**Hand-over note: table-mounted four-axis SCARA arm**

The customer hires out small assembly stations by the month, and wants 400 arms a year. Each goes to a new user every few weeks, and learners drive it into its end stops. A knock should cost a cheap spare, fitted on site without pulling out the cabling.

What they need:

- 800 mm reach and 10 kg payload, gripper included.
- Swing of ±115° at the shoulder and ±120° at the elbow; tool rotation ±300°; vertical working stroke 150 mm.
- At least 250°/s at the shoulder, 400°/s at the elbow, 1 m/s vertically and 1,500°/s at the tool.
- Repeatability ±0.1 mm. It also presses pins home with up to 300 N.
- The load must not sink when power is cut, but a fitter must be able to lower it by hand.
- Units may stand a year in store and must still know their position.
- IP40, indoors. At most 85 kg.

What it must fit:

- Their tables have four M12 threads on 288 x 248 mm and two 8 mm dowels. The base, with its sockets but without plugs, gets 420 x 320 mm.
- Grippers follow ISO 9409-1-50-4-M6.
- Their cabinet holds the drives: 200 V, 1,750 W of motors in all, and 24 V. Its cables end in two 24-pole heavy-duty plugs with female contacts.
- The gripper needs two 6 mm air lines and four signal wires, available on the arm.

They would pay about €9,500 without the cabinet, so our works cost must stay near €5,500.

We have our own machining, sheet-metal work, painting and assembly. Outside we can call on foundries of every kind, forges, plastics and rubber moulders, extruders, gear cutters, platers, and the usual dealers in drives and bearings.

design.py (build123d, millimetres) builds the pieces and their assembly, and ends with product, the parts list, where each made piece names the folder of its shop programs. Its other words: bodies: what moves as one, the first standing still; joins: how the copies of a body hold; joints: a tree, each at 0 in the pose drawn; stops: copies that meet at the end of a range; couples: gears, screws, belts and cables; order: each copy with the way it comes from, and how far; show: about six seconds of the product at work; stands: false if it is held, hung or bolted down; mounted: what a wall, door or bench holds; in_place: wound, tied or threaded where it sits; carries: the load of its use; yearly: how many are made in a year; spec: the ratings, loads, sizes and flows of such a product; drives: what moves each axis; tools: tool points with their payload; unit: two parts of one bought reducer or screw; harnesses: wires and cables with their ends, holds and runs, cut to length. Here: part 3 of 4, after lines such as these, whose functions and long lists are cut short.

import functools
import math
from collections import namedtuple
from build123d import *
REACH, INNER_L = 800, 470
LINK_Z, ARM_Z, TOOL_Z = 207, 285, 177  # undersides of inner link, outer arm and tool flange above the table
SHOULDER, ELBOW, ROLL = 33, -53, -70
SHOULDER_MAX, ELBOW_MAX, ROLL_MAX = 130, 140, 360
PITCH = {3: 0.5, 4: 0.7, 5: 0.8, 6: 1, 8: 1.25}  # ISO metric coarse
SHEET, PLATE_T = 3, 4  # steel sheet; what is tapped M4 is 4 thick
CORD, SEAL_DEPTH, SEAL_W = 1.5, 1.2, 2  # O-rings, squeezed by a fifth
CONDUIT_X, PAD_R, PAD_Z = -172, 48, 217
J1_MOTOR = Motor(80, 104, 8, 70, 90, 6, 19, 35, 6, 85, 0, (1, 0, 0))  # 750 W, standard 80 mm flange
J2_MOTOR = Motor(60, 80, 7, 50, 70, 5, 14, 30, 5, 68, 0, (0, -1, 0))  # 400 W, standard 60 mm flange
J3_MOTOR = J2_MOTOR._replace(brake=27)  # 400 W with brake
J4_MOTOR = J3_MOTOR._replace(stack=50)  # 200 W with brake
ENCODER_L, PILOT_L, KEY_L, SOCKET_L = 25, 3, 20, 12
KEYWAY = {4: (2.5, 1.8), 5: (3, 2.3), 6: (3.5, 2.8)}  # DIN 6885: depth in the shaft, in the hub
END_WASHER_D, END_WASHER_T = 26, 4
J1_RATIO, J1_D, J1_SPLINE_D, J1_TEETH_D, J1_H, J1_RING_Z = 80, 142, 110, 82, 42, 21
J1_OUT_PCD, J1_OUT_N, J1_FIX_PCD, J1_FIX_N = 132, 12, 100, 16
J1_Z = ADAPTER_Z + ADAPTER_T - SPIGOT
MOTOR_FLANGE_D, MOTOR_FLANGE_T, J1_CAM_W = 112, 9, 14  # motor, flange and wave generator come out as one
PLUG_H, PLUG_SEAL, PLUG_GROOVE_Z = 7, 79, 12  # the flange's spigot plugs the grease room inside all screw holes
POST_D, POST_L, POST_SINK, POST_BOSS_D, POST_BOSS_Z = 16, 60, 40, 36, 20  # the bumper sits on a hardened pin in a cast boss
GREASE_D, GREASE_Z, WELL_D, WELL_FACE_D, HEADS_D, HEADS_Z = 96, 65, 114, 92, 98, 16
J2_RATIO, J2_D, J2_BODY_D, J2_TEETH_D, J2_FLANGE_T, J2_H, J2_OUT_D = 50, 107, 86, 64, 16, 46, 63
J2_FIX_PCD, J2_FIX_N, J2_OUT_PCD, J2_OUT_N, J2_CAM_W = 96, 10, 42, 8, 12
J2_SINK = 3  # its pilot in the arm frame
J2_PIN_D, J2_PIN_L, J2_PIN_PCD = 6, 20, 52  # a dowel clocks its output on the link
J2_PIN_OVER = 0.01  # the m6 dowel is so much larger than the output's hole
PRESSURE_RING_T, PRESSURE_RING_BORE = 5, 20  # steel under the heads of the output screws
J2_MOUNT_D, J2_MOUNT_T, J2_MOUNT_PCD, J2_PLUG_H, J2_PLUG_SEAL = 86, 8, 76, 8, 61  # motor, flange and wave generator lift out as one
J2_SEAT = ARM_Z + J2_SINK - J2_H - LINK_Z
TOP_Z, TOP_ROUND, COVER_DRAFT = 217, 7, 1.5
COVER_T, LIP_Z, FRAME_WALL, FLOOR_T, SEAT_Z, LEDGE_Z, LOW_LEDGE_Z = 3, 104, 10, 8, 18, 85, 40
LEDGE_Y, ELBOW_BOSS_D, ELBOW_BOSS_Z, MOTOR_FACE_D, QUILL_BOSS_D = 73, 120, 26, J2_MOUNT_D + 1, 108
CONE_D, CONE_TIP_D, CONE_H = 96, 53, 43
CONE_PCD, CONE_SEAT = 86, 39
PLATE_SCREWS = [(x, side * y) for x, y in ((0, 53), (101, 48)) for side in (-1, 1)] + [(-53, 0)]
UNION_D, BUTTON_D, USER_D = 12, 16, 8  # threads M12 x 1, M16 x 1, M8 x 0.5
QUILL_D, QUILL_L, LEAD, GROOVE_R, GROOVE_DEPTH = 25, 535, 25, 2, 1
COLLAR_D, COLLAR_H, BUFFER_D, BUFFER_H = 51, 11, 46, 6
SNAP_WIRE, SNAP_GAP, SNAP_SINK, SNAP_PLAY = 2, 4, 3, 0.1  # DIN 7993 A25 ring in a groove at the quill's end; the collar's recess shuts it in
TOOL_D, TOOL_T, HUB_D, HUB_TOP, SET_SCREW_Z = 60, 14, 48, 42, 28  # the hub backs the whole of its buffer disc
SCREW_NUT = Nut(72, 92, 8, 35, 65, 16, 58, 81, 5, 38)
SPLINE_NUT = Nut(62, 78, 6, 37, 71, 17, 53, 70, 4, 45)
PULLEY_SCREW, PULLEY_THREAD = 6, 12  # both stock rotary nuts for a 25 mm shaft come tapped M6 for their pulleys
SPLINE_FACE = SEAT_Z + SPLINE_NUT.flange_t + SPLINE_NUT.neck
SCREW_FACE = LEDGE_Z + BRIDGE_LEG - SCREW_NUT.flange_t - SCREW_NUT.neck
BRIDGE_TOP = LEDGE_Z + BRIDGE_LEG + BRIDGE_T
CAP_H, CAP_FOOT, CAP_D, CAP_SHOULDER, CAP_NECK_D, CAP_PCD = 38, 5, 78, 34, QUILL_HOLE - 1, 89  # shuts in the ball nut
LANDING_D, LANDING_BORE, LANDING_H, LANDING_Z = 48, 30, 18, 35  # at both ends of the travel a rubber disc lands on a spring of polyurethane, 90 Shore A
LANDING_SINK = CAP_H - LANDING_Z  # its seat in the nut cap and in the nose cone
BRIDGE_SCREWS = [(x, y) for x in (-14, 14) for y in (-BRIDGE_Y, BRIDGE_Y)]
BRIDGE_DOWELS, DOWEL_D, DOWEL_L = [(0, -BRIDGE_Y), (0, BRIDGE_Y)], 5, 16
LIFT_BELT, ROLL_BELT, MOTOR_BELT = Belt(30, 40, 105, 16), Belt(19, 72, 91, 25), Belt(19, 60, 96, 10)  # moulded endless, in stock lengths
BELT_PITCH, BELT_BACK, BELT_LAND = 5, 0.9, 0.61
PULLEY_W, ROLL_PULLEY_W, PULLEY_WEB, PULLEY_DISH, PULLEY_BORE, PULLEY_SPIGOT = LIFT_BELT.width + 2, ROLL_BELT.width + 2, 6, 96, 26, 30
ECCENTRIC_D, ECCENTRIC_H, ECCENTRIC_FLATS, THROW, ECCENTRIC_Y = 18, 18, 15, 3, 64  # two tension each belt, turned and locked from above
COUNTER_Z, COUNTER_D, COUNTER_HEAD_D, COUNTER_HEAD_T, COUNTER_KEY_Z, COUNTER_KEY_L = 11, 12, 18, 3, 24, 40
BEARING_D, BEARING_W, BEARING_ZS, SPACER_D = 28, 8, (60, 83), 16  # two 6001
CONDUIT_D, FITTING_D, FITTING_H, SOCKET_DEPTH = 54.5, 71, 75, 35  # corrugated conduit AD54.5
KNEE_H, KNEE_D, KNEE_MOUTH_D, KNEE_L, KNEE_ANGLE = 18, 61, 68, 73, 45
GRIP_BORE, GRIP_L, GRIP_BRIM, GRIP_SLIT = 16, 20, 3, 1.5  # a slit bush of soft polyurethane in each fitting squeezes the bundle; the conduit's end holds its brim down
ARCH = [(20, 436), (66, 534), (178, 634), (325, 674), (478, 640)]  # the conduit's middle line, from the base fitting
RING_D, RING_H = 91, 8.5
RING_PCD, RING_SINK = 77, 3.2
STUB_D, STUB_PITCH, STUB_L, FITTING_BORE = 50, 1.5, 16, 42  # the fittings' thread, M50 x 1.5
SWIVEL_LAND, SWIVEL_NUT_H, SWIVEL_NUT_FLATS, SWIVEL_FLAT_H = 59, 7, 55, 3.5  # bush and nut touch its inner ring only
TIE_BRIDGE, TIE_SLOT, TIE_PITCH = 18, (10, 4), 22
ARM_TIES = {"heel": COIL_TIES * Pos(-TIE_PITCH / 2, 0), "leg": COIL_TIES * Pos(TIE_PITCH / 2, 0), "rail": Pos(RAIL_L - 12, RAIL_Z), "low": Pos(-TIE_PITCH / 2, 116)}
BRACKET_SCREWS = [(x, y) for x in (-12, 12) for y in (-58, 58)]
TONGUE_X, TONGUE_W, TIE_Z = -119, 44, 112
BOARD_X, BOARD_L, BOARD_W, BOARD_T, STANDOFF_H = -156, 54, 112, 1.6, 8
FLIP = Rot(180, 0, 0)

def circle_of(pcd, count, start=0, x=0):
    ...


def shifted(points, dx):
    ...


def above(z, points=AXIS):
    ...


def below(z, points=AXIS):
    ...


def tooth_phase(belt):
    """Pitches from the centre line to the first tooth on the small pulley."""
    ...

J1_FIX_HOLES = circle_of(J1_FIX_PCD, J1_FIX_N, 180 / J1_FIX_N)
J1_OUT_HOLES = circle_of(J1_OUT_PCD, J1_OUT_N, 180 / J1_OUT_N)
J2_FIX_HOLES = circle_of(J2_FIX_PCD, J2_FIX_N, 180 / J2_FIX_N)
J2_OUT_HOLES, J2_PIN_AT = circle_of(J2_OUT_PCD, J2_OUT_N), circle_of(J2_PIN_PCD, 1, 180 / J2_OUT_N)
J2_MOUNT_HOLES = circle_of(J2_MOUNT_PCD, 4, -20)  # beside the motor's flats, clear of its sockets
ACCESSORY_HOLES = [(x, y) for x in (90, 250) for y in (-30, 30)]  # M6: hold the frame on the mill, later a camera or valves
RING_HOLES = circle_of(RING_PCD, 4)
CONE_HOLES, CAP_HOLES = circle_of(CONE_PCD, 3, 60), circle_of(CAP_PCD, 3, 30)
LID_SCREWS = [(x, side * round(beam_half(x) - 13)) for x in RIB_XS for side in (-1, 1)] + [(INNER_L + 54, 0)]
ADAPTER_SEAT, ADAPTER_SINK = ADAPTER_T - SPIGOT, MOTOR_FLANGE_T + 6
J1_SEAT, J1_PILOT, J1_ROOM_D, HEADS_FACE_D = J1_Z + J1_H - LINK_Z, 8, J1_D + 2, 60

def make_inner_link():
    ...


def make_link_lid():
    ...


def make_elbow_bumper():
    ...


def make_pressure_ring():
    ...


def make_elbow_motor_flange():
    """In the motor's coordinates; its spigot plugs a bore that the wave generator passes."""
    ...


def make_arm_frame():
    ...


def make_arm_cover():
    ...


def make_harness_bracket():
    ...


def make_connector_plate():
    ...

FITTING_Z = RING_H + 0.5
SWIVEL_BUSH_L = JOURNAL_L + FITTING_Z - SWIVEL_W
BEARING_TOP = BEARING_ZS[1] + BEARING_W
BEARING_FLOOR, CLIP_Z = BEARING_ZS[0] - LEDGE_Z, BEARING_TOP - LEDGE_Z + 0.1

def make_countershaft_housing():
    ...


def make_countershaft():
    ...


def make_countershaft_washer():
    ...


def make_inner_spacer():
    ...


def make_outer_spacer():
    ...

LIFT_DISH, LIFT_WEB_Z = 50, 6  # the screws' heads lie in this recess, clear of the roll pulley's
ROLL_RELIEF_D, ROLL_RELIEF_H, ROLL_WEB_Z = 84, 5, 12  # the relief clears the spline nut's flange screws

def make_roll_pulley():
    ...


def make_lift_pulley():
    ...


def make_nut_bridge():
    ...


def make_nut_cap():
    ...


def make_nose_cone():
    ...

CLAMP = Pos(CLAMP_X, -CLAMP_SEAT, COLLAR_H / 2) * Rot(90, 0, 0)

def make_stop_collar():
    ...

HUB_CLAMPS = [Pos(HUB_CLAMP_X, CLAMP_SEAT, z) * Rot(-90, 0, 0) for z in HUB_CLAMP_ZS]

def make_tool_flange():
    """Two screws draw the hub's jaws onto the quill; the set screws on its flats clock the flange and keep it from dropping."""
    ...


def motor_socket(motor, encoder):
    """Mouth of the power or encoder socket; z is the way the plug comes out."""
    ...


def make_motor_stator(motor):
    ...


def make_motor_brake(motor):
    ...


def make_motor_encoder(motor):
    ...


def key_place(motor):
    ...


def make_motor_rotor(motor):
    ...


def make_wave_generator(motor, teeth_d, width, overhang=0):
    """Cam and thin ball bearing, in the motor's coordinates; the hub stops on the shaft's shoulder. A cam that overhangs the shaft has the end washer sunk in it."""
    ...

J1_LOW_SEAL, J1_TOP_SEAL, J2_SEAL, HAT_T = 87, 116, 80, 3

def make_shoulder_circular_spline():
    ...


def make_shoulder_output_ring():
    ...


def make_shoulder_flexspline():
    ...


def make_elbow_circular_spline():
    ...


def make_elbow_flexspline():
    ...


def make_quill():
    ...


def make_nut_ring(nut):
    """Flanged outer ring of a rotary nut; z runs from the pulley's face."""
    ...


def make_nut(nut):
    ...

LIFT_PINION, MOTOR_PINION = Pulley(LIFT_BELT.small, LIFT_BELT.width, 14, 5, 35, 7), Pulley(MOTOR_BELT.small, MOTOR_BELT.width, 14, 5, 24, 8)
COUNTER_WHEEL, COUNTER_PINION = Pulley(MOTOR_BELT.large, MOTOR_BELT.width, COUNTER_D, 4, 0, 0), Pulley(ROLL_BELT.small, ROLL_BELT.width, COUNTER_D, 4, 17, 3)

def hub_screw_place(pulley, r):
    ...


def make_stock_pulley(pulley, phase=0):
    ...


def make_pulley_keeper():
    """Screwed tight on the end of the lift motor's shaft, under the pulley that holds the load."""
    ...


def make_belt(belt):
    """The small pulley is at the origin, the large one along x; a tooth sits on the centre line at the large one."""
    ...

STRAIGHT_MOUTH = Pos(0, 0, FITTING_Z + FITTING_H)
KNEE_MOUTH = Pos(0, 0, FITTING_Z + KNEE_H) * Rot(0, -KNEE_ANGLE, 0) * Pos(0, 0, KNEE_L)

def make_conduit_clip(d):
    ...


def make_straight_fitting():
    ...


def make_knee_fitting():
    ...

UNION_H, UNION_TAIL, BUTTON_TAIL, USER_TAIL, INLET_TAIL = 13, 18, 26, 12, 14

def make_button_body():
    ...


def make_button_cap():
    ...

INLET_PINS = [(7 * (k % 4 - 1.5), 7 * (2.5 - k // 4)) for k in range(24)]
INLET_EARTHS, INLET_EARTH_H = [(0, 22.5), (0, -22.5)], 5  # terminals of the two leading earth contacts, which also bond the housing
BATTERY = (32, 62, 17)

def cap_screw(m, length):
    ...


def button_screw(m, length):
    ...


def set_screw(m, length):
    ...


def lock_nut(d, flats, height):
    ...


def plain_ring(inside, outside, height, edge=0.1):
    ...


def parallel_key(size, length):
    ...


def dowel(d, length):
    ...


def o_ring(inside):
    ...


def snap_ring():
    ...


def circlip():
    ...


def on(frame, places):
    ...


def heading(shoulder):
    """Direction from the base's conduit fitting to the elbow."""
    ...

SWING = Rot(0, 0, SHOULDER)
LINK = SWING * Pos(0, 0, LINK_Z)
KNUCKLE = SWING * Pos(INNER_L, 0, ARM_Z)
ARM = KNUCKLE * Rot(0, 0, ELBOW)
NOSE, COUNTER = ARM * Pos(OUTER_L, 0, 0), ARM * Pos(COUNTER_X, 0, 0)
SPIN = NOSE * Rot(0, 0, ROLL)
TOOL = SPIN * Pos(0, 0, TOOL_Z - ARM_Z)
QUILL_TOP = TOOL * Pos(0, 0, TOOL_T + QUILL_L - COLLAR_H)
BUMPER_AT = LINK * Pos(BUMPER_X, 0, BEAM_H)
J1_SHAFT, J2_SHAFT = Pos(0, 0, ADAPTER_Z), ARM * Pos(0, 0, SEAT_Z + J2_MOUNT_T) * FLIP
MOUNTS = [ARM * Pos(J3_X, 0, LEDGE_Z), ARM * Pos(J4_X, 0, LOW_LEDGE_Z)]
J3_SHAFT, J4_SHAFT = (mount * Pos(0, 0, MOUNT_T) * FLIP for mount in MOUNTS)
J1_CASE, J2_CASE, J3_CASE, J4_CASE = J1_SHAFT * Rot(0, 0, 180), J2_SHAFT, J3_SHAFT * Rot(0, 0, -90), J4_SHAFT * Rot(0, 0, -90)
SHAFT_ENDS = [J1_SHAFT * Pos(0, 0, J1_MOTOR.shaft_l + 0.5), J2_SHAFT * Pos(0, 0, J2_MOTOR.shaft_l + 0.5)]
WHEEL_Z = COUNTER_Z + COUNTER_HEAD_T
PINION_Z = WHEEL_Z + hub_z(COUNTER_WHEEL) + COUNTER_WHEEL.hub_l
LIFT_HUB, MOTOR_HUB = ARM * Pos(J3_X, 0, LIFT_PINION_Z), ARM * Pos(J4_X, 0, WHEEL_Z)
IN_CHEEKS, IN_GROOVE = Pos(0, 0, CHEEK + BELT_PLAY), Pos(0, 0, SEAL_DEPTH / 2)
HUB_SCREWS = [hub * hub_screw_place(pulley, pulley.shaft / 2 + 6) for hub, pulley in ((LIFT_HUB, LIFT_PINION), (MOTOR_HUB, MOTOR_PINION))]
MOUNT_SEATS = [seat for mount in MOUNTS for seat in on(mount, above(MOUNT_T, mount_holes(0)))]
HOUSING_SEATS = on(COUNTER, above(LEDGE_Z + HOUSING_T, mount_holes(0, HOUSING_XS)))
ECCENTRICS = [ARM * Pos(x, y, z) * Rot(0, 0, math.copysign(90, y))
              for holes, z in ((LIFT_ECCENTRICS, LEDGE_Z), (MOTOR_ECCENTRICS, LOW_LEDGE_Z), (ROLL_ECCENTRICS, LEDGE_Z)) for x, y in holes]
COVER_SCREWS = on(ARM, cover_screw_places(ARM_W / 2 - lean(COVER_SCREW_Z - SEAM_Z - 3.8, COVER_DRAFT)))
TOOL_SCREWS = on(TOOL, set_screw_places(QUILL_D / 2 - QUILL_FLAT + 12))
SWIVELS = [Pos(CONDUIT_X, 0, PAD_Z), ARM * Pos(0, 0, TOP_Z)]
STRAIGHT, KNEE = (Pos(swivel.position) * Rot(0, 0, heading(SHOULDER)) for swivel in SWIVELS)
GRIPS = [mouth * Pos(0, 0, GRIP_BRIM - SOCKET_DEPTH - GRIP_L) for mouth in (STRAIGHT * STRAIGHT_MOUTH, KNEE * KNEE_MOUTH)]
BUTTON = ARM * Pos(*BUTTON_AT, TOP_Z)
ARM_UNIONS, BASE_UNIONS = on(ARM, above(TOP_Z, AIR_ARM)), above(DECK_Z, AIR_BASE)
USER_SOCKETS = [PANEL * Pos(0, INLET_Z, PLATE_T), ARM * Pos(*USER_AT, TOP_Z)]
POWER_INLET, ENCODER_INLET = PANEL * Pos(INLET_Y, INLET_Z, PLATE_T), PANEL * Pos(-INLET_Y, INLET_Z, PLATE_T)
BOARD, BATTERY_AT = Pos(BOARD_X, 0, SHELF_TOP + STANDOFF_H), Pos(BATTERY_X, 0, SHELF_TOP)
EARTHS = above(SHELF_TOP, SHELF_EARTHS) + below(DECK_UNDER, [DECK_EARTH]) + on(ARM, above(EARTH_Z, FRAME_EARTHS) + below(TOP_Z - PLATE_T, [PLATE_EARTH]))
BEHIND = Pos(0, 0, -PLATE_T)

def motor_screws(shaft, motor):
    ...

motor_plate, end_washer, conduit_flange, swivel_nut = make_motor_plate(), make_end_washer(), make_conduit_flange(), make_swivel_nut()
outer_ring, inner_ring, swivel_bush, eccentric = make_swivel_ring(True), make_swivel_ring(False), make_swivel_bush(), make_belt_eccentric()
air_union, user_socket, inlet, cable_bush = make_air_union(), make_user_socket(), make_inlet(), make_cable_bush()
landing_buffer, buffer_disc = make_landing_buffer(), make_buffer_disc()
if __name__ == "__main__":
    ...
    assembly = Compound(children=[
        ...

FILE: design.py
        J1_SHAFT * key_place(J1_MOTOR) * parallel_key(J1_MOTOR.key, KEY_L),  # Shoulder key-1
        J1_SHAFT * make_wave_generator(J1_MOTOR, J1_TEETH_D, J1_CAM_W),  # Shoulder wave generator-1
        *[place * end_washer for place in SHAFT_ENDS],  # End washer
        *[place * Pos(0, 0, END_WASHER_T) * cap_screw(5, 12) for place in SHAFT_ENDS],  # End screw
        Pos(0, 0, J1_Z) * make_shoulder_circular_spline(),  # Shoulder circular spline-1
        Pos(0, 0, J1_Z) * IN_GROOVE * o_ring(J1_LOW_SEAL),  # Adapter O-ring-1
        *[place * cap_screw(5, 16) for place in on(J1_SHAFT, below(ADAPTER_SINK, J1_FIX_HOLES))],  # Shoulder spline screw
        SWING * Pos(0, 0, J1_Z) * make_shoulder_output_ring(),  # Shoulder output ring-1
        SWING * Pos(0, 0, J1_Z) * make_shoulder_flexspline(),  # Shoulder flexspline-1
        LINK * Pos(0, 0, J1_SEAT) * FLIP * IN_GROOVE * o_ring(J1_TOP_SEAL),  # Link O-ring-1
        *[place * cap_screw(5, 35) for place in on(SWING, below(J1_Z + J1_RING_Z, J1_OUT_HOLES))],  # Shoulder output screw

        LINK * make_inner_link(),  # Inner link-1
        LINK * make_link_lid(),  # Link lid-1
        *[place * button_screw(4, 10) for place in on(LINK, below(0, LID_SCREWS))],  # Lid screw
        BUMPER_AT * make_elbow_bumper(),  # Elbow bumper-1
        BUMPER_AT * Pos(0, 0, -POST_SINK) * dowel(POST_D, POST_L),  # Bumper pin-1

        KNUCKLE * Pos(0, 0, J2_SINK) * FLIP * make_elbow_flexspline(),  # Elbow flexspline-1
        LINK * Pos(INNER_L, 0, J2_SEAT - J2_PIN_L / 2) * Pos(*J2_PIN_AT[0]) * dowel(J2_PIN_D + J2_PIN_OVER, J2_PIN_L),  # Elbow dowel-1
        LINK * Pos(INNER_L, 0, HEADS_Z - PRESSURE_RING_T) * make_pressure_ring(),  # Pressure ring-1
        *[place * cap_screw(8, 35) for place in on(LINK, below(HEADS_Z - PRESSURE_RING_T, shifted(J2_OUT_HOLES, INNER_L)))],  # Elbow output screw
        ARM * Pos(0, 0, J2_SINK) * FLIP * make_elbow_circular_spline(),  # Elbow circular spline-1
        ARM * Pos(0, 0, J2_SINK) * FLIP * IN_GROOVE * o_ring(J2_SEAL),  # Elbow O-ring-1
        *[place * cap_screw(5, 30) for place in on(ARM, below(J2_SINK - J2_FLANGE_T, J2_FIX_HOLES))],  # Elbow spline screw
        J2_SHAFT * make_wave_generator(J2_MOTOR, J2_TEETH_D, J2_CAM_W, J2_MOUNT_T),  # Elbow wave generator-1
        J2_SHAFT * make_elbow_motor_flange(),  # Elbow motor flange-1
        J2_SHAFT * Pos(0, 0, PLUG_GROOVE_Z + SEAL_W / 2) * o_ring(J2_PLUG_SEAL),  # Elbow flange O-ring-1
        *[place * cap_screw(4, 16) for place in on(ARM, above(SEAT_Z + J2_MOUNT_T, J2_MOUNT_HOLES))],  # Elbow flange screw
        J2_SHAFT * IN_GROOVE * o_ring(J2_MOTOR.pilot),  # Elbow pilot O-ring-1
        J2_CASE * make_motor_stator(J2_MOTOR),  # Elbow motor-1
        J2_CASE * make_motor_encoder(J2_MOTOR),  # Elbow encoder-1
        J2_SHAFT * make_motor_rotor(J2_MOTOR),  # Elbow rotor-1
        *[place * cap_screw(5, 14) for place in motor_screws(J2_SHAFT, J2_MOTOR)],  # Elbow motor screw
        *[place * key_place(J2_MOTOR) * parallel_key(J2_MOTOR.key, KEY_L) for place in (J2_SHAFT, J3_SHAFT, J4_SHAFT)],  # Motor key

        ARM * make_arm_frame(),  # Arm frame-1
        *[place * set_screw(6, 6) for place in on(ARM, below(0, ACCESSORY_HOLES))],  # Blanking screw
        *[place * motor_plate for place in MOUNTS],  # Motor plate
        *[place * plain_ring(5.3, 10, 1) for place in MOUNT_SEATS + HOUSING_SEATS],  # Slot washer
        *[place * Pos(0, 0, 1) * cap_screw(5, 16) for place in MOUNT_SEATS],  # Motor plate screw
        *[place * Pos(-THROW, 0, 0) * eccentric for place in ECCENTRICS],  # Belt eccentric
        *[place * Pos(0, 0, ECCENTRIC_H) * cap_screw(5, 30) for place in ECCENTRICS],  # Eccentric screw
        *[place * cap_screw(5, 12) for place in motor_screws(J3_SHAFT, J3_MOTOR) + motor_screws(J4_SHAFT, J4_MOTOR)],  # Belt motor screw
        *[place * set_screw(4, 6) for place in HUB_SCREWS],  # Hub screw
        J3_CASE * make_motor_stator(J3_MOTOR),  # Lift motor-1
        J3_CASE * make_motor_brake(J3_MOTOR),  # Lift brake-1
        J3_CASE * make_motor_encoder(J3_MOTOR),  # Lift encoder-1
        J3_SHAFT * make_motor_rotor(J3_MOTOR),  # Lift rotor-1
        LIFT_HUB * make_stock_pulley(LIFT_PINION, tooth_phase(LIFT_BELT)),  # Lift motor pulley-1
        LIFT_HUB * Pos(0, 0, -END_WASHER_T) * make_pulley_keeper(),  # Pulley keeper-1
        LIFT_HUB * Pos(0, 0, -END_WASHER_T) * FLIP * cap_screw(5, 16),  # Keeper screw-1
        LIFT_HUB * IN_CHEEKS * make_belt(LIFT_BELT),  # Lift belt-1
        J4_CASE * make_motor_stator(J4_MOTOR),  # Roll motor-1
        J4_CASE * make_motor_brake(J4_MOTOR),  # Roll brake-1
        J4_CASE * make_motor_encoder(J4_MOTOR),  # Roll encoder-1
        J4_SHAFT * make_motor_rotor(J4_MOTOR),  # Roll rotor-1
        MOTOR_HUB * make_stock_pulley(MOTOR_PINION, tooth_phase(MOTOR_BELT)),  # Roll motor pulley-1
        MOTOR_HUB * IN_CHEEKS * make_belt(MOTOR_BELT),  # Roll motor belt-1

        COUNTER * Pos(0, 0, LEDGE_Z) * make_countershaft_housing(),  # Countershaft housing-1
        *[place * Pos(0, 0, 1) * cap_screw(5, 20) for place in HOUSING_SEATS],  # Housing screw
        COUNTER * Pos(0, 0, COUNTER_Z) * make_countershaft(),  # Countershaft-1
        COUNTER * Pos(COUNTER_D / 2 - KEYWAY[4][0], 0, COUNTER_Z + COUNTER_KEY_Z) * parallel_key(4, COUNTER_KEY_L),  # Countershaft key-1
        COUNTER * Pos(0, 0, WHEEL_Z) * make_stock_pulley(COUNTER_WHEEL),  # Large counter pulley-1
        COUNTER * Pos(0, 0, PINION_Z) * make_stock_pulley(COUNTER_PINION, tooth_phase(ROLL_BELT)),  # Small counter pulley-1
        COUNTER * Pos(0, 0, PINION_Z) * IN_CHEEKS * make_belt(ROLL_BELT),  # Roll belt-1
        *[COUNTER * Pos(0, 0, z) * plain_ring(COUNTER_D, 17.1, BEARING_W) for z in BEARING_ZS],  # Bearing inner ring
        *[COUNTER * Pos(0, 0, z) * plain_ring(17.7, BEARING_D, BEARING_W, 0.3) for z in BEARING_ZS],  # Bearing outer ring
        COUNTER * Pos(0, 0, BEARING_ZS[0] + BEARING_W) * make_inner_spacer(),  # Inner spacer-1
        COUNTER * Pos(0, 0, BEARING_ZS[0] + BEARING_W) * make_outer_spacer(),  # Outer spacer-1
        COUNTER * Pos(0, 0, LEDGE_Z + CLIP_Z) * circlip(),  # Circlip-1
        COUNTER * Pos(0, 0, BEARING_TOP) * make_countershaft_washer(),  # Countershaft washer-1
        COUNTER * Pos(0, 0, BEARING_TOP + END_WASHER_T) * cap_screw(5, 12),  # Countershaft screw-1

        NOSE * Pos(0, 0, SPLINE_FACE) * FLIP * make_nut_ring(SPLINE_NUT),  # Spline nut ring-1
        *[place * cap_screw(4, 16) for place in on(NOSE, above(SEAT_Z + SPLINE_NUT.flange_t, circle_of(SPLINE_NUT.pcd, 6)))],  # Spline ring screw
        SPIN * Pos(0, 0, SPLINE_FACE) * FLIP * make_nut(SPLINE_NUT),  # Spline nut-1
        SPIN * Pos(0, 0, SPLINE_FACE - ROLL_WEB_Z) * make_roll_pulley(),  # Roll pulley-1
        *[place * cap_screw(PULLEY_SCREW, 16) for place in on(SPIN, above(SPLINE_FACE + PULLEY_WEB, circle_of(SPLINE_NUT.pulley_pcd, 6)))],  # Roll pulley screw
        NOSE * Pos(0, 0, LEDGE_Z) * make_nut_bridge(),  # Nut bridge-1
        *[place * dowel(DOWEL_D, DOWEL_L) for place in on(NOSE, above(LEDGE_Z - DOWEL_L / 2, BRIDGE_DOWELS))],  # Bridge dowel
        *[place * cap_screw(5, 40) for place in on(NOSE, above(BRIDGE_TOP, BRIDGE_SCREWS))],  # Bridge screw
        NOSE * Pos(0, 0, SCREW_FACE) * make_nut_ring(SCREW_NUT),  # Ball nut ring-1
        *[place * cap_screw(5, 20) for place in on(NOSE, below(SCREW_FACE + SCREW_NUT.neck, circle_of(SCREW_NUT.pcd, 6)))],  # Nut ring screw
        NOSE * Pos(0, 0, SCREW_FACE) * make_nut(SCREW_NUT),  # Ball nut-1
        NOSE * Pos(0, 0, BRIDGE_TOP) * make_nut_cap(),  # Nut cap-1
        *[place * landing_buffer for place in (NOSE * Pos(0, 0, BRIDGE_TOP + LANDING_Z), NOSE * Pos(0, 0, LANDING_SINK - CONE_H) * FLIP)],  # Landing buffer
        *[place * cap_screw(4, 12) for place in on(NOSE, above(BRIDGE_TOP + CAP_FOOT, CAP_HOLES))],  # Nut cap screw
        NOSE * Pos(0, 0, SCREW_FACE - PULLEY_W) * make_lift_pulley(),  # Lift pulley-1
        *[place * cap_screw(PULLEY_SCREW, 20) for place in on(NOSE, below(SCREW_FACE - PULLEY_W + LIFT_WEB_Z, circle_of(SCREW_NUT.pulley_pcd, 6)))],  # Lift pulley screw
        TOOL * Pos(0, 0, TOOL_T) * make_quill(),  # Quill-1
        TOOL * make_tool_flange(),  # Tool flange-1
        *[place * set_screw(8, 12) for place in TOOL_SCREWS],  # Tool flange screw
        *[place * cap_screw(5, 16) for place in on(TOOL, HUB_CLAMPS)],  # Tool clamp screw
        QUILL_TOP * make_stop_collar(),  # Stop collar-1
        QUILL_TOP * Pos(0, 0, COLLAR_H - SNAP_SINK) * snap_ring(),  # Quill snap ring-1
        QUILL_TOP * CLAMP * cap_screw(4, 12),  # Collar screw-1
        *[place * buffer_disc for place in (QUILL_TOP * Pos(0, 0, -BUFFER_H), TOOL * Pos(0, 0, HUB_TOP))],  # Buffer disc
        NOSE * Pos(0, 0, -CONE_H) * make_nose_cone(),  # Nose cone-1
        *[place * cap_screw(3, 18) for place in on(NOSE, below(CONE_SEAT - CONE_H, CONE_HOLES))],  # Cone screw

        ARM * make_harness_bracket(),  # Harness bracket-1
        *[place * cap_screw(5, 12) for place in on(ARM, above(LEDGE_Z + SHEET, BRACKET_SCREWS))],  # Bracket screw
        ARM * make_arm_cover(),  # Arm cover-1
        *[place * button_screw(4, 10) for place in COVER_SCREWS],  # Cover screw
        SWIVELS[1] * BEHIND * make_connector_plate(),  # Connector plate-1
        *[place * button_screw(3, 8) for place in on(ARM, above(TOP_Z, PLATE_SCREWS))],  # Connector plate screw
        BUTTON * make_button_body(),  # Brake button body-1
        BUTTON * make_button_cap(),  # Brake button-1
        BUTTON * BEHIND * lock_nut(BUTTON_D, 18, 3),  # Button nut-1
        *[place * user_socket for place in USER_SOCKETS],  # User socket
        *[place * BEHIND * lock_nut(USER_D, 11, 3) for place in USER_SOCKETS],  # Socket nut
        *[place * air_union for place in BASE_UNIONS],  # Base air union
        *[place * air_union for place in ARM_UNIONS],  # Arm air union
        *[place * BEHIND * lock_nut(UNION_D, 15, 4) for place in ARM_UNIONS],  # Union nut

        *[place * conduit_flange for place in SWIVELS],  # Conduit flange
        *[place * cap_screw(3, 10) for place in on(SWIVELS[0], above(RING_H - RING_SINK, RING_HOLES))],  # Base swivel screw
        *[place * cap_screw(3, 10) for place in on(SWIVELS[1], above(RING_H - RING_SINK, RING_HOLES))],  # Arm swivel screw
        *[place * outer_ring for place in SWIVELS],  # Swivel outer ring
        *[place * inner_ring for place in (STRAIGHT, KNEE)],  # Swivel inner ring
        *[place * Pos(0, 0, FITTING_Z - SWIVEL_BUSH_L) * swivel_bush for place in (STRAIGHT, KNEE)],  # Swivel bush
        *[place * Pos(0, 0, -SWIVEL_NUT_H) * swivel_nut for place in (STRAIGHT, KNEE)],  # Swivel nut
        *[place * cable_bush for place in GRIPS],  # Cable bush
        STRAIGHT * make_straight_fitting(),  # Straight fitting-1
        STRAIGHT * STRAIGHT_MOUTH * make_conduit_clip(FITTING_D),  # Straight fitting clip-1
        KNEE * make_knee_fitting(),  # Knee fitting-1
        KNEE * KNEE_MOUTH * make_conduit_clip(KNEE_MOUTH_D),  # Knee fitting clip-1
    ])


# ================================================================ product
def point(frame, x=0, y=0, z=0):
    return [round(v, 3) for v in (frame * Pos(x, y, z)).position]


def way(frame, x=0, y=0, z=1):
    return [round(v, 6) for v in ((frame * Pos(x, y, z)).position - frame.position).normalized()]


def copies(name, count, first=1):
    return [f"{name}-{first + k}" for k in range(count)]


def ones(*names):
    return [f"{name}-1" for name in names]


def threads(places, d, length, pitch=None, male=False):
    return [{"male": male, "d": d, "pitch": pitch or PITCH[d], "from": point(place), "to": point(place, z=-length)} for place in places]


def bought(name, material, finish, grams, threads=()):
    return {"bought": name, "material": material, "finish": finish, "grams": grams, "threads": list(threads)}


def put(what, side=(0, 0, 1), travel=60):
    return {"put": [what] if isinstance(what, str) else what, "from": list(side), "travel": travel}


def group(name, first, *steps):
    return {"group": name, "steps": [{"put": [first] if isinstance(first, str) else first}, *steps]}


def servo(joint, motor, rating, grams):
    name = f"AC servo motor {rating}, 200 V, {motor.square} mm flange, sealed shaft, 17-bit absolute encoder" + (", 24 V spring-applied brake" if motor.brake else "")
    parts = {f"{joint} motor": bought(name, "steel", "black paint", 0.7 * grams),
             f"{joint} rotor": bought(name, "steel", "bright steel", 0.23 * grams, threads(above(motor.shaft_l), 5, 12)),
             f"{joint} encoder": bought(name, "PBT-GF30", "dark grey plastic", 0.07 * grams)}
    return {**parts, f"{joint} brake": bought(name, "steel", "zinc steel", 400)} if motor.brake else parts


def stock_pulley(pulley, grams):
    return bought(f"timing pulley AT5, {pulley.teeth} teeth, zero-play gap, for a {pulley.width} mm belt, bore {pulley.shaft} with keyway", "aluminium", "aluminium", grams,
                  threads([hub_screw_place(pulley, pulley.hub_d / 2)], 4, (pulley.hub_d - pulley.shaft) / 2) if pulley.shaft != COUNTER_D else ())


def timing_belt(belt):
    length = belt.teeth * BELT_PITCH
    return bought(f"timing belt {belt.width} AT5 / {length}, steel cord", "TPU", "black rubber", round(0.0036 * length * belt.width))


RED, STEEL_SHEET, ALUMINIUM = "#ab241f paint", "mild steel S235", "aluminium 6061-T6"
# Both aluminium castings are A356-T6, solution treated and aged at the foundry; the grade is listed without its temper
MADE = {
    "Base": ("cast iron", RED), "Inner link": ("aluminium A356", RED), "Arm frame": ("aluminium A356", RED), "Arm cover": ("ABS", RED),
    "Bottom plate": (STEEL_SHEET, "zinc steel"), "Rear panel": (STEEL_SHEET, "zinc steel"), "Cable shelf": (STEEL_SHEET, "zinc steel"),
    "Harness bracket": (STEEL_SHEET, "zinc steel"), "Connector plate": (STEEL_SHEET, RED), "Motor plate": (STEEL_SHEET, "zinc steel"),
    "Link lid": ("aluminium 5052-H32", RED), "Shoulder buffer": ("PA6", "#ab241f plastic"), "Encoder board": ("FR4", "green plastic"),
    "Shoulder adapter": ("steel C45", "blackened steel"), "Motor flange": ("steel C45", "blackened steel"), "End washer": ("steel C45", "blackened steel"),
    "Elbow bumper": ("TPU", "#d6d28c plastic"), "Belt eccentric": ("steel C45", "blackened steel"),
    "Countershaft": ("steel C45", "blackened steel"), "Inner spacer": ("steel C45", "blackened steel"), "Outer spacer": ("steel C45", "blackened steel"),
    "Countershaft washer": ("steel C45", "blackened steel"), "Countershaft housing": (ALUMINIUM, "aluminium"),
    "Roll pulley": (ALUMINIUM, "aluminium"), "Lift pulley": (ALUMINIUM, "aluminium"), "Nut bridge": (ALUMINIUM, "aluminium"),
    "Nose cone": (ALUMINIUM, "#6d7f80 paint"), "Buffer disc": ("rubber NBR", "black rubber"),
    "Stop collar": ("steel C45", "blackened steel"), "Tool flange": ("steel C45", "dark steel"),
    "Conduit flange": (ALUMINIUM, "aluminium"), "Swivel nut": (ALUMINIUM, "aluminium"), "Swivel bush": (ALUMINIUM, "aluminium"),
    "Nut cap": (ALUMINIUM, "black anodised aluminium"), "Pulley keeper": ("steel C45", "blackened steel"),
    "Elbow motor flange": ("steel C45", "blackened steel"), "Pressure ring": ("steel C45", "blackened steel"),
    "Landing buffer": ("TPU", "black plastic"), "Cable bush": ("TPU", "black plastic"),
}
# Cap screws are of class 12.9. All screws of the drives, stops and tool flange go in with medium thread locker.
# They are tightened crosswise: M3 to 2, M4 to 4, M5 to 8, M6 to 13 and M8 to 32 N m.
STANDARD = {
    "ISO7380 M3x6": ["Board screw", "Battery screw"], "ISO7380 M3x8": ["Connector plate screw"], "ISO7380 M4x8": ["Shelf screw"],
    "ISO7380 M4x10": ["Bottom screw", "Lid screw", "Cover screw"], "ISO7380 M4x12": ["Panel screw"],
    "ISO4762 M3x10": ["Arm swivel screw", "Base swivel screw"], "ISO4762 M3x18": ["Cone screw"], "ISO4762 M4x6": ["Plate earth screw"],
    "ISO4762 M4x8": ["Inlet screw", "Earth screw"], "ISO4762 M4x12": ["Collar screw", "Nut cap screw"], "ISO4762 M4x16": ["Spline ring screw", "Elbow flange screw"],
    "ISO4762 M5x12": ["Countershaft screw", "End screw", "Belt motor screw", "Bracket screw"], "ISO4762 M5x14": ["Elbow motor screw"],
    "ISO4762 M5x16": ["Motor flange screw", "Shoulder spline screw", "Motor plate screw", "Keeper screw", "Tool clamp screw"],
    "ISO4762 M5x20": ["Housing screw", "Nut ring screw"], "ISO4762 M5x30": ["Elbow spline screw", "Eccentric screw"],
    "ISO4762 M5x35": ["Shoulder output screw"], "ISO4762 M5x40": ["Bridge screw"],
    "ISO4762 M6x16": ["Shoulder motor screw", "Roll pulley screw"], "ISO4762 M6x20": ["Lift pulley screw"], "ISO4762 M6x25": ["Adapter screw"], "ISO4762 M8x35": ["Elbow output screw"],
    "ISO4026 M4x6": ["Hub screw"], "ISO4026 M6x6": ["Blanking screw"], "ISO4026 M8x12": ["Tool flange screw"],
    "ISO7089 M4": ["Earth washer"], "ISO7089 M5": ["Slot washer"], f"ISO2338 {DOWEL_D}x{DOWEL_L}": ["Bridge dowel"],
    f"ORING {J1_LOW_SEAL}x{CORD}": ["Adapter O-ring"], f"ORING {J1_TOP_SEAL}x{CORD}": ["Link O-ring"], f"ORING {J2_SEAL}x{CORD}": ["Elbow O-ring"],
    f"ORING {PLUG_SEAL}x{CORD}": ["Flange O-ring"], f"ORING {J1_MOTOR.pilot}x{CORD}": ["Shoulder pilot O-ring"], f"ORING {J2_MOTOR.pilot}x{CORD}": ["Elbow pilot O-ring"],
    f"ORING {J2_PLUG_SEAL}x{CORD}": ["Elbow flange O-ring"],
    "BEARING 6001": ["Bearing inner ring", "Bearing outer ring"],  # balls and seals are drawn as part of the outer ring
}
PLATED = {name: {"finish": "zinc steel"} for name in ("Cover screw", "Connector plate screw", "Cone screw", "Arm swivel screw", "Base swivel screw")}
J1_REDUCER = f"strain wave reducer, hat-type unit 32 with crossed roller bearing and Oldham input, high torque, {J1_RATIO} to 1"
J2_REDUCER = f"strain wave reducer, cup-type unit 25 with crossed roller bearing and Oldham input, high torque, {J2_RATIO} to 1"
BALL_SCREW = f"ball screw {QUILL_D} x {LEAD} with spline tracks and rotary nut, hollow, {QUILL_L} long, ends machined with flats and ring groove"
BALL_SPLINE = f"rotary ball spline nut {QUILL_D} with support bearing"  # sold as one set with the ball screw
SWIVEL_BEARING = "sealed ball bearing 6711-2RS, 55 x 68 x 7"
STRAIGHT_NAME, KNEE_NAME = (f"conduit fitting AD54.5, M50 x 1.5, {form}, with locking clip" for form in ("straight", "45 degrees"))
BUTTON_NAME, USER_NAME, UNION_NAME = "push button switch M16 with a high green cap, momentary, 24 V 3 A", "M8 panel socket, 4 poles, 30 V 4 A", "bulkhead push-in union for 6 mm hose, M12 x 1"
FITTING_THREAD = threads(above(FITTING_Z), STUB_D, STUB_L, STUB_PITCH, True)
UNION_THREAD = threads(above(0), UNION_D, UNION_TAIL - 2, 1, True)
BOUGHT = {
    **servo("Shoulder", J1_MOTOR, "750 W 4.8 A", 2800), **servo("Elbow", J2_MOTOR, "400 W 2.8 A", 1300),
    **servo("Lift", J3_MOTOR, "400 W 2.8 A", 1300), **servo("Roll", J4_MOTOR, "200 W 1.6 A", 900),
    "Shoulder circular spline": bought(J1_REDUCER, "steel", "ground steel", 1250, threads(below(0, J1_FIX_HOLES), 5, 13)),
    "Shoulder output ring": bought(J1_REDUCER, "steel", "ground steel", 850),
    "Shoulder flexspline": bought(J1_REDUCER, "steel", "bright steel", 260),
    "Shoulder wave generator": bought(J1_REDUCER, "steel", "bright steel", 520),
    "Elbow circular spline": bought(J2_REDUCER, "steel", "ground steel", 900),
    "Elbow flexspline": bought(J2_REDUCER, "steel", "bright steel", 400, threads(above(J2_H, J2_OUT_HOLES), 8, 15)),
    "Elbow wave generator": bought(J2_REDUCER, "steel", "bright steel", 250),
    "Quill": bought(BALL_SCREW, "hardened shaft steel", "ground steel", 930),
    "Ball nut": bought(BALL_SCREW, "bearing steel", "ground steel", 950, threads(below(0, circle_of(SCREW_NUT.pulley_pcd, 6)), PULLEY_SCREW, PULLEY_THREAD)),
    "Ball nut ring": bought(BALL_SCREW, "bearing steel", "ground steel", 520),
    "Spline nut": bought(BALL_SPLINE, "bearing steel", "ground steel", 750, threads(below(0, circle_of(SPLINE_NUT.pulley_pcd, 6)), PULLEY_SCREW, PULLEY_THREAD)),
    "Spline nut ring": bought(BALL_SPLINE, "bearing steel", "ground steel", 300),
    "Lift motor pulley": stock_pulley(LIFT_PINION, 95), "Roll motor pulley": stock_pulley(MOTOR_PINION, 26),
    "Large counter pulley": stock_pulley(COUNTER_WHEEL, 255), "Small counter pulley": stock_pulley(COUNTER_PINION, 40),
    "Lift belt": timing_belt(LIFT_BELT), "Roll belt": timing_belt(ROLL_BELT), "Roll motor belt": timing_belt(MOTOR_BELT),
    "Shoulder key": bought("feather key 6 x 6 x 20 with round ends, DIN 6885", "steel C45", "bright steel", 5.3),
    "Motor key": bought("feather key 5 x 5 x 20 with round ends, DIN 6885", "steel C45", "bright steel", 3.7),
    "Countershaft key": bought("feather key 4 x 4 x 40 with round ends, DIN 6885", "steel C45", "bright steel", 4.9),
    "Quill snap ring": bought("round wire snap ring DIN 7993 A25, on a shaft 25, wire 2", "spring steel", "blackened spring steel", 1.8),
    "Circlip": bought("bore circlip DIN 472 28 x 1.2, groove 29.4 x 1.3", "spring steel", "blackened spring steel", 1.8),
    "Bumper pin": bought(f"hardened dowel pin {POST_D} m6 x {POST_L}, steel, ISO 8734", "hardened steel", "ground steel", 94),
    "Elbow dowel": bought(f"hardened dowel pin {J2_PIN_D} m6 x {J2_PIN_L}, steel, ISO 8734", "hardened steel", "ground steel", 4.4),
    "Earth lock washer": bought("spring lock washer M4, DIN 127 B, 4.1 x 7.6 x 0.9", "spring steel", "zinc steel", 0.2),
    "Swivel outer ring": bought(SWIVEL_BEARING, "bearing steel", "ground steel", 24), "Swivel inner ring": bought(SWIVEL_BEARING, "bearing steel", "ground steel", 28),
    "Straight fitting": bought(STRAIGHT_NAME, "PA6", "black plastic", 170, FITTING_THREAD), "Straight fitting clip": bought(STRAIGHT_NAME, "PA6", "#45454c plastic", 2),
    "Knee fitting": bought(KNEE_NAME, "PA6", "black plastic", 160, FITTING_THREAD), "Knee fitting clip": bought(KNEE_NAME, "PA6", "#45454c plastic", 2),
    "Brake button body": bought(BUTTON_NAME, "stainless steel 304", "stainless steel", 14, threads(above(0), BUTTON_D, 15, 1, True)),
    "Brake button": bought(BUTTON_NAME, "PC", "#1f9a48 plastic", 2),
    "Button nut": bought(BUTTON_NAME, "nickel brass", "nickel", 2, threads(above(0), BUTTON_D, 3, 1)),
    "User socket": bought(USER_NAME, "nickel brass", "nickel", 8, threads(above(0), USER_D, USER_TAIL - 1, 0.5, True)),
    "Socket nut": bought(USER_NAME, "nickel brass", "nickel", 1.4, threads(above(0), USER_D, 3, 0.5)),
    "Base air union": bought(UNION_NAME + ", brass", "brass", "brass", 20, UNION_THREAD),
    "Arm air union": bought(UNION_NAME, "nickel brass", "nickel", 20, UNION_THREAD),
    "Union nut": bought(UNION_NAME, "nickel brass", "nickel", 3, threads(above(0), UNION_D, 4, 1)),
    "Inlet": bought("heavy-duty connector, bulkhead housing 6B with 24 male crimp contacts, earth and coding pins, 250 V 10 A", "aluminium", "grey paint", 150),
    "Standoff": bought("brass board pillar M3 x 8 with a 6 mm stud", "brass", "brass", 1.8, threads(above(0), 3, 6, male=True) + threads(above(STANDOFF_H), 3, 6)),
    "Battery": bought("encoder battery pack, two primary cells ER14505, 3.6 V 4.8 Ah, with leads", "ABS", "black plastic", 50),
}

SHOULDER_SERVO, ELBOW_SERVO = (ones(f"{joint} motor", f"{joint} encoder", f"{joint} rotor") for joint in ("Shoulder", "Elbow"))
LIFT_SERVO, ROLL_SERVO = (ones(f"{joint} motor", f"{joint} brake", f"{joint} encoder", f"{joint} rotor") for joint in ("Lift", "Roll"))
BELOW, REAR, FRONT = (0, 0, -1), (-1, 0, 0), (1, 0, 0)
AHEAD, BACK, LEFT, BACK_LEFT = way(ARM, 1, 0, 0), way(ARM, -1, 0, 0), way(ARM, 0, 1, 0), way(ARM, -5, 3, 0)
LIFT_UP = ARM_Z - CONE_H + LANDING_SINK - LANDING_H - TOOL_Z - HUB_TOP - BUFFER_H
LIFT_DOWN = ARM_Z + BRIDGE_TOP + LANDING_Z + LANDING_H - (TOOL_Z + TOOL_T + QUILL_L - COLLAR_H - BUFFER_H)


def hinge(name, carrier, moves, frame, **more):
    return {"name": name, "type": "hinge", "on": carrier, "moves": moves, "at": point(frame), "axis": [0, 0, 1], **more}


def belt_drive(name, k, motor, pulley, *more):
    return group(name, motor, put(f"Motor key-{k + 1}", AHEAD, 10), put(f"Motor plate-{k}", BELOW), put(copies("Belt motor screw", 4, 4 * k - 3), travel=130),
                 put(pulley, BELOW), put(f"Hub screw-{k}", LEFT, 20), *more)


def led(what, *moves):
    """Straight moves along the outer arm's axes, from its place outward."""
    return {"put": [what], "path": [point(Rot(0, 0, SHOULDER + ELBOW), *move) for move in moves]}


def tension(k, screws):
    """The slot screws go in loose; the eccentrics are turned to the belt's note and locked, and then all are tightened."""
    return [put(what, travel=80) for what in (copies("Slot washer", 4, 4 * k - 3), screws, copies("Belt eccentric", 2, 2 * k - 1), copies("Eccentric screw", 2, 2 * k - 1))]


def earth_point(k):
    return [f"Earth washer-{k}", f"Earth lock washer-{k}", "Plate earth screw-1" if k == len(EARTHS) else f"Earth screw-{k}"]


def fit_earth(k):
    return [put(copy, way(EARTHS[k - 1]), 20) for copy in earth_point(k)]


def swivel_bearing(k):
    return put([f"Swivel outer ring-{k}", f"Swivel inner ring-{k}"], BELOW, 15)


def swivel_fitting(k, fitting):
    return put(f"Swivel bush-{k}"), put(ones(fitting, f"{fitting} clip")), put(f"Swivel nut-{k}", BELOW), put(f"Cable bush-{k}", way(GRIPS[k - 1]))


def reach_to(shoulder, elbow, roll, seconds):
    """A move to these angles from the stretched arm; the conduit swings both of its fittings along."""
    swing = heading(shoulder) - heading(SHOULDER)
    return {"move": {"shoulder": shoulder - SHOULDER, "elbow": elbow - ELBOW, "roll": roll - ROLL,
                     "base swivel": round(swing), "arm swivel": round(swing - shoulder + SHOULDER)}, "seconds": seconds}


DIP = [{"move": {"lift": -150}, "seconds": 0.6}, {"move": {"lift": 0}, "seconds": 0.6}]
SWIVEL_ENDS = [reach_to(side * SHOULDER_MAX, 0, 0, 0)["move"] for side in (-1, 1)]


def plug(joint, case, motor, encoder=False):
    mouth = case * motor_socket(motor, encoder)
    return {"on": f"{joint} {'encoder' if encoder else 'motor'}-1", "by": "Micro-Fit 2x4" if encoder else "Mini-Fit 2x3" if motor.brake else "Mini-Fit 2x2",
            "at": point(mouth), "out": way(mouth), "row": way(mouth, 1, 0, 0), "keyed": "axis number on a marker sleeve"}


def header(ref):
    return {"board": "Encoder board-1", "ref": ref, "keyed": "axis number on a marker sleeve"}


def contacts(copy, inlet, first, last):
    # the wires end in the insert's own crimp contacts, which are pushed in after threading
    back = inlet * Pos(0, 0, -PLATE_T - INLET_TAIL)
    middle = (INLET_PINS[first - 1][1] + INLET_PINS[last - 1][1]) / 2
    return {"on": copy, "by": "ferrule", "at": point(back, 0, middle), "out": FRONT, "pins": {str(k): point(back, *INLET_PINS[k - 1]) for k in range(first, last + 1)}}


def inlet_earth(k):
    return {"on": "Inlet-1", "by": "ferrule", "at": point(POWER_INLET, *INLET_EARTHS[k], -PLATE_T - INLET_TAIL - INLET_EARTH_H), "out": FRONT}


def tail(copy, by, place, length, **more):
    return {"on": copy, "by": by, "at": point(place, z=-length), "out": way(place, z=-1), **more}


def earth_ring(k, out):
    return {"on": earth_point(k)[-1], "by": "ring M4", "at": point(EARTHS[k - 1]), "out": out, "row": way(EARTHS[k - 1])}


def in_arm(*points):
    return [point(ARM, *p) for p in points]


def shelf_tie(y):
    return {"tie": "Cable shelf-1", "at": [TONGUE_X - BUNDLE_R, y, TIE_Z], "along": [0, 1, 0], "after": "@rear panel"}


def arm_tie(name, r):
    place = ARM * Location(Plane.XZ.offset(SHEET - LEDGE_Y)) * ARM_TIES[name]
    return {"tie": "Harness bracket-1", "at": point(place, z=r), "along": way(place, 1, 0, 0)}


def motor_cores(axis, first, amps, brake=False):
    cores = [("U", "red", amps), ("V", "white", amps), ("W", "black", amps), ("PE", "green-yellow", 0)] + [("BK+", "brown", 0.3), ("BK-", "blue", 0.3)] * brake
    return [[net if net == "PE" else f"{net}{axis}", str(first + k), str(k + 1), colour, load] for k, (net, colour, load) in enumerate(cores)]


def motor_wires(axis, *rating):
    """Loose fine-stranded wires, which bear the swivels' twist."""
    return [[net, f"power.{a}", f"m{axis}.{b}", f"0.5 mm2 {colour} PTFE flex 600 V", amps] for net, a, b, colour, amps in motor_cores(axis, *rating)]


def encoder_nets(axis):
    return ["+5V", "GND", "VBAT", "GND", f"SD{axis}_P", f"SD{axis}_N", SCREEN]


def screened(start, end, nets, colours, amps):
    """Twisted pairs under a screen, whose drain wire has a pin of its own at both ends."""
    return {"kind": f"{len(nets) // 2}x2x0.08 screened robot cable", "from": start, "to": end,
            "cores": [[net, str(k), str(k), colour, load] for k, (net, colour, load) in enumerate(zip(nets, colours, amps), 1)]}


def encoder_cable(axis):
    return screened(f"b{axis}", f"e{axis}", encoder_nets(axis), ("red", "black", "brown", "white", "blue", "violet", "grey"), (0.15, 0.15, 0.01, 0.01, 0.02, 0.02, 0))


ARCH_PLANE = Pos(CONDUIT_X, 0, 0) * Rot(0, 0, heading(SHOULDER))
SCREEN, EARTH_WIRE, BUNDLE_R = "SHIELD", "1.5 mm2 green-yellow flex", 10
CONTROLLER_NETS = ["+5V", "GND", *[net for axis in (1, 2, 3, 4) for net in encoder_nets(axis)[4:6]], "+5V", "GND", SCREEN]
LINK_COLOURS = ["red", "black", "white", "brown", "green", "yellow", "orange", "pink", "blue", "violet", "red", "black", "grey"]
# The breaker, the drives, the fused 24 V and 5 V supplies and the two-channel stop circuit that cuts the drives stand in a cabinet of their own.
#   200 V three-phase, one drive a motor, power inlet: shoulder 4.8 A (pins 1-4), elbow 2.8 A (5-8), lift 2.8 A (9-12), roll 1.6 A (15-18)
#   24 V 0.6 A, brake outputs, power inlet: lift (13, 14), roll (19, 20); brake release button to its input (21, 23, screen 22)
#   with the mains off, the battery box on this inlet feeds 21, joins 23 to 13 and 19, and takes 14 and 20 as its minus, with a quenching diode across the brakes
#   earth, the power inlet's two leading contacts: to the base and to the rear panel's shelf, from there to the outer arm, and on to its connector plate; one wire to a screw
#   5 V 0.6 A and four RS-485 pairs, encoder inlet, through the encoder board to the four encoders
#   their screens run from each encoder's case through the board to pin 13, and the board's four pillars bond them to the earthed shelf
#   3.6 V 0.2 mA from the battery through the same board keeps their turn counts
#   the user's four cores (30 V 1 A), screened from shell to shell, and two air hoses run from the base to the connector plate
HARNESSES = [
    # Made and tested on the bench with the connector plate and the conduit; its base ends are small enough to pass both fittings.
    {"name": "Arm", "after": "Connector plate screw-1",
     "ends": {"power": contacts("Inlet-1", POWER_INLET, 5, 23), "b2": header("J2"), "b3": header("J3"), "b4": header("J4"),
              "m2": plug("Elbow", J2_CASE, J2_MOTOR), "m3": plug("Lift", J3_CASE, J3_MOTOR), "m4": plug("Roll", J4_CASE, J4_MOTOR),
              "e2": plug("Elbow", J2_CASE, J2_MOTOR, True), "e3": plug("Lift", J3_CASE, J3_MOTOR, True), "e4": plug("Roll", J4_CASE, J4_MOTOR, True),
              "button": tail("Brake button body-1", "solder", BUTTON, BUTTON_TAIL + 5, row=AHEAD, pitch=4),
              "pe1": earth_ring(2, [0.6, -0.8, 0]), "pe2": earth_ring(4, BACK_LEFT), "pe3": earth_ring(5, BACK_LEFT), "pe4": earth_ring(6, BACK),
              **{f"user{k}": tail(f"User socket-{k}", "solder", place, USER_TAIL, row=way(place, 1, 0, 0), pitch=1.6) for k, place in enumerate(USER_SOCKETS, 1)},
              **{f"in{k}": tail(f"Base air union-{k}", "fitting", place, UNION_TAIL) for k, place in enumerate(BASE_UNIONS, 1)},
              **{f"out{k}": tail(f"Arm air union-{k}", "fitting", place, UNION_TAIL) for k, place in enumerate(ARM_UNIONS, 1)}},
     "holds": {"tongue": shelf_tie(0), "shelf": shelf_tie(TIE_PITCH),
               "foot": {"by": "Cable bush-1", "at": point(GRIPS[0], z=GRIP_L / 2), "along": [0, 0, 1], "after": "Base swivel screw-1"},
               "knee": {"by": "Cable bush-2", "at": point(GRIPS[1], z=GRIP_L / 2), "along": way(GRIPS[1], z=-1)},
               # the fittings' sockets and clips hold the conduit itself
               "conduit start": {"by": "Straight fitting-1", "at": point(STRAIGHT * STRAIGHT_MOUTH, z=-10), "along": [0, 0, 1], "after": "Base swivel screw-1"},
               "conduit end": {"by": "Knee fitting-1", "at": point(KNEE * KNEE_MOUTH, z=-10), "along": way(KNEE * KNEE_MOUTH, z=-1)},
               "heel": arm_tie("heel", BUNDLE_R), "leg": arm_tie("leg", BUNDLE_R), "rail": arm_tie("rail", 9), "low": arm_tie("low", 3.5)},
     "runs": [["power", 115, [-160, -42, 118], "tongue"], ["b2", 92, "tongue"], ["b3", 76, "tongue"], ["b4", 66, "tongue"], ["pe1", 135, [-165, -62, 88], "tongue"],
              ["user1", 135, [-160, -30, 122], "tongue"], ["in1", 135, "tongue"], ["in2", 145, "tongue"], ["tongue", TIE_PITCH, "shelf"],
              # half a coil under the base's swivel, and three quarters of one round the elbow's axis, take up their turns
              {"via": ["shelf", 275, [-134, 48, 117], [-152, 70, 132], [-184, 64, 152], [-186, 24, 172], [CONDUIT_X, 4, PAD_Z], "foot"], "cover": "braid"},
              ["foot", 32, "conduit start"], {"via": ["conduit start", 845, *[point(ARCH_PLANE, x, 0, z) for x, z in ARCH], "conduit end"], "cover": "conduit 41"}, ["conduit end", 32, "knee"],
              {"via": ["knee", 410, *in_arm((2, 0, 225), (16, -4, 190), (20, -36, 152), (-16, -50, 140), (-54, -32, 152), (-62, 10, 176), (-42, 48, 182)), "heel"], "cover": "braid"},
              ["heel", TIE_PITCH, "leg", 47, "rail"],
              ["leg", 110, *in_arm((38, 52, 112)), "m2"], ["leg", 90, *in_arm((38, 52, 126)), "e2"], ["leg", 110, "m4"], ["leg", 79, "e4"], ["leg", 105, "pe4"],
              ["rail", 95, "m3"], ["rail", 110, "e3"], ["rail", 150, "button"], ["rail", 155, "user2"],
              ["rail", 145, *in_arm((92, 26, 162)), "out1"], ["rail", 90, "out2"],
              ["leg", 85, *in_arm((30, 64, 132)), "low"], ["low", 140, *in_arm((-58, 36, 60)), "pe2"], ["low", 150, *in_arm((-62, 26, 64)), "pe3"]],
     "wires": [*motor_wires(2, 5, 2.8), *motor_wires(3, 9, 2.8, True), *motor_wires(4, 15, 1.6, True), ["PE", "pe1.1", "pe2.1", EARTH_WIRE], ["PE", "pe3.1", "pe4.1", EARTH_WIRE]],
     "cables": [*map(encoder_cable, (2, 3, 4)),
                {"kind": "2x0.14 screened robot cable", "from": "power", "to": "button",
                 "cores": [["+24V", "21", "1", "brown", 0.6], [SCREEN, "22", "2", "grey", 0], ["RELEASE", "23", "3", "white", 0.6]]},
                screened("user1", "user2", ["USER1", "USER2", "USER3", "USER4", SCREEN], ("brown", "white", "blue", "black", "grey"), (1, 1, 1, 1, 0)),
                *[{"kind": "PU hose 6x4", "d": 6, "from": f"in{k}", "to": f"out{k}"} for k in (1, 2)]]},
    # The next three have slack: the rear panel draws out 80 mm with all plugs in, which bares the battery, the board's plugs and the tie.
    {"name": "Base earth", "after": "@rear panel", "ends": {"inlet": inlet_earth(0), "pe": earth_ring(3, [-0.8, -0.6, 0])},
     "runs": [["inlet", 240, [-150, -30, 152], [-105, -66, 130], [-96, -74, 165], "pe"]], "wires": [["PE", "inlet.1", "pe.1", EARTH_WIRE]]},
    {"name": "Shoulder power", "after": "@rear panel", "ends": {"power": contacts("Inlet-1", POWER_INLET, 1, 4), "m1": plug("Shoulder", J1_CASE, J1_MOTOR)},
     "runs": [["power", 270, [-150, -38, 141], [-92, -62, 112], [-82, -42, 72], [-102, -20, 98], "m1"]],
     "cables": [{"kind": "4x0.75 robot cable", "from": "power", "to": "m1", "cores": motor_cores(1, 1, 4.8)}]},

    {"name": "Shoulder encoder", "after": "@rear panel", "ends": {"b1": header("J1"), "e1": plug("Shoulder", J1_CASE, J1_MOTOR, True)},
     "runs": [["b1", 210, [-128, 62, 110], [-96, 70, 150], [-88, 36, 148], [-98, 14, 120], "e1"]], "cables": [encoder_cable(1)]},
    {"name": "Encoder link", "after": "Shelf screw-1", "ends": {"board": header("J5"), "inlet": contacts("Inlet-2", ENCODER_INLET, 1, len(CONTROLLER_NETS))},
     "runs": [["board", 90, "inlet"]],
     "cables": [screened("board", "inlet", CONTROLLER_NETS, LINK_COLOURS, [0.3 if net in ("+5V", "GND") else 0.02 for net in CONTROLLER_NETS])]},
    {"name": "Earth", "after": "Shelf screw-1", "ends": {"inlet": inlet_earth(1), "pe": earth_ring(1, [0, -1, 0])},
     "runs": [["inlet", 90, "pe"]], "wires": [["PE", "inlet.1", "pe.1", EARTH_WIRE]]},
    {"name": "Battery", "after": "Battery screw-1",
     "ends": {"board": header("J6"), "cells": {"on": "Battery-1", "by": "lead", "at": point(BATTERY_AT, 4, -20, BATTERY[2]), "out": [0, 0, 1], "row": [0, 1, 0], "pitch": 2}},
     "runs": [{"via": ["cells", 60, "board"], "cover": "twisted"}],
     "wires": [["CELL", "cells.1", "board.1", "AWG26 red", 0.01], ["GND", "cells.2", "board.2", "AWG26 black", 0.01]]},
]

product = {
    "name": "Four-axis SCARA assembly arm, 800 mm, 10 kg",
    "yearly": 400,
    "pieces": {**{name: {"folder": name.lower().replace(" ", "_"), "material": material, "finish": finish} for name, (material, finish) in MADE.items()},
               **{name: {"bought": size, **PLATED.get(name, {})} for size, names in STANDARD.items() for name in names}, **BOUGHT},
    "bodies": {
        "base": ["Base-1"],
        "inner link": ones("Inner link", "Link lid", "Shoulder output ring", "Shoulder flexspline", "Link O-ring", "Elbow bumper", "Bumper pin", "Elbow flexspline", "Elbow dowel", "Pressure ring")
        + copies("Shoulder output screw", J1_OUT_N) + copies("Lid screw", len(LID_SCREWS)) + copies("Elbow output screw", J2_OUT_N),
        "outer arm": ones("Arm frame", "Arm cover", "Elbow circular spline", "Elbow O-ring", "Elbow pilot O-ring", "Lift belt", "Roll belt", "Roll motor belt", "Countershaft housing", "Outer spacer", "Circlip", "Spline nut ring",
                          "Ball nut ring", "Nut bridge", "Nut cap", "Landing buffer", "Nose cone", "Harness bracket", "Connector plate", "Brake button body", "Button nut",
                          "Elbow motor flange", "Elbow flange O-ring")
        + ELBOW_SERVO[:-1] + LIFT_SERVO[:-1] + ROLL_SERVO[:-1]
        + [f"{name}-2" for name in ("User socket", "Socket nut", "Conduit flange", "Swivel outer ring", "Landing buffer")] + earth_point(4) + earth_point(5) + earth_point(6)
        + [copy for name, count in {"Elbow spline screw": J2_FIX_N, "Elbow motor screw": 4, "Elbow flange screw": 4, "Motor plate": 2, "Slot washer": 12, "Motor plate screw": 8, "Belt eccentric": 6, "Eccentric screw": 6,
                                    "Belt motor screw": 8, "Housing screw": 4, "Bearing outer ring": 2, "Spline ring screw": 6, "Bridge dowel": 2, "Bridge screw": 4,
                                    "Nut ring screw": 6, "Nut cap screw": 3, "Cone screw": 3, "Bracket screw": 4, "Blanking screw": 4, "Cover screw": 4, "Connector plate screw": len(PLATE_SCREWS),
                                    "Arm air union": 2, "Union nut": 2, "Arm swivel screw": 4}.items() for copy in copies(name, count)],
        "spline nut": ones("Spline nut", "Roll pulley") + copies("Roll pulley screw", 6),
        "quill": ones("Quill", "Tool flange", "Stop collar", "Quill snap ring", "Collar screw") + copies("Buffer disc", 2) + copies("Tool flange screw", 2) + copies("Tool clamp screw", 2),
        "ball nut": ones("Ball nut", "Lift pulley") + copies("Lift pulley screw", 6),
        "shoulder rotor": ones("Shoulder rotor", "Shoulder key", "Shoulder wave generator", "End washer", "End screw"),
        "elbow rotor": ones("Elbow rotor", "Motor key", "Elbow wave generator") + ["End washer-2", "End screw-2"],
        "lift rotor": ones("Lift rotor", "Lift motor pulley", "Hub screw", "Pulley keeper", "Keeper screw") + ["Motor key-2"],
        "roll rotor": ones("Roll rotor", "Roll motor pulley") + ["Hub screw-2", "Motor key-3"],
        "countershaft": ones("Countershaft", "Large counter pulley", "Small counter pulley", "Inner spacer", "Countershaft washer", "Countershaft screw", "Countershaft key")
        + copies("Bearing inner ring", 2),
        "base swivel": ones("Straight fitting", "Straight fitting clip", "Swivel inner ring", "Swivel bush", "Swivel nut", "Cable bush"),
        "arm swivel": ones("Knee fitting", "Knee fitting clip") + ["Swivel inner ring-2", "Swivel bush-2", "Swivel nut-2", "Cable bush-2"],
        "brake button": ["Brake button-1"],
    },
    "joins": [["Shoulder buffer-1", "Base-1", "press"], ["Bumper pin-1", "Inner link-1", "press"], *[[pin, "Arm frame-1", "press"] for pin in copies("Bridge dowel", 2)],
              ["Bumper pin-1", "Elbow bumper-1", "press"], ["Circlip-1", "Countershaft housing-1", "snap"], ["Stop collar-1", "Quill-1", "clamp"],
              ["Tool flange-1", "Quill-1", "clamp"], ["Buffer disc-1", "Stop collar-1", "glue"], ["Buffer disc-2", "Tool flange-1", "glue"], ["Landing buffer-2", "Nose cone-1", "glue"],
              ["Quill snap ring-1", "Quill-1", "snap"], ["Landing buffer-1", "Nut cap-1", "glue"], ["Elbow dowel-1", "Elbow flexspline-1", "press"],
              ["Cable bush-1", "Straight fitting-1", "press"], ["Cable bush-2", "Knee fitting-1", "press"]],
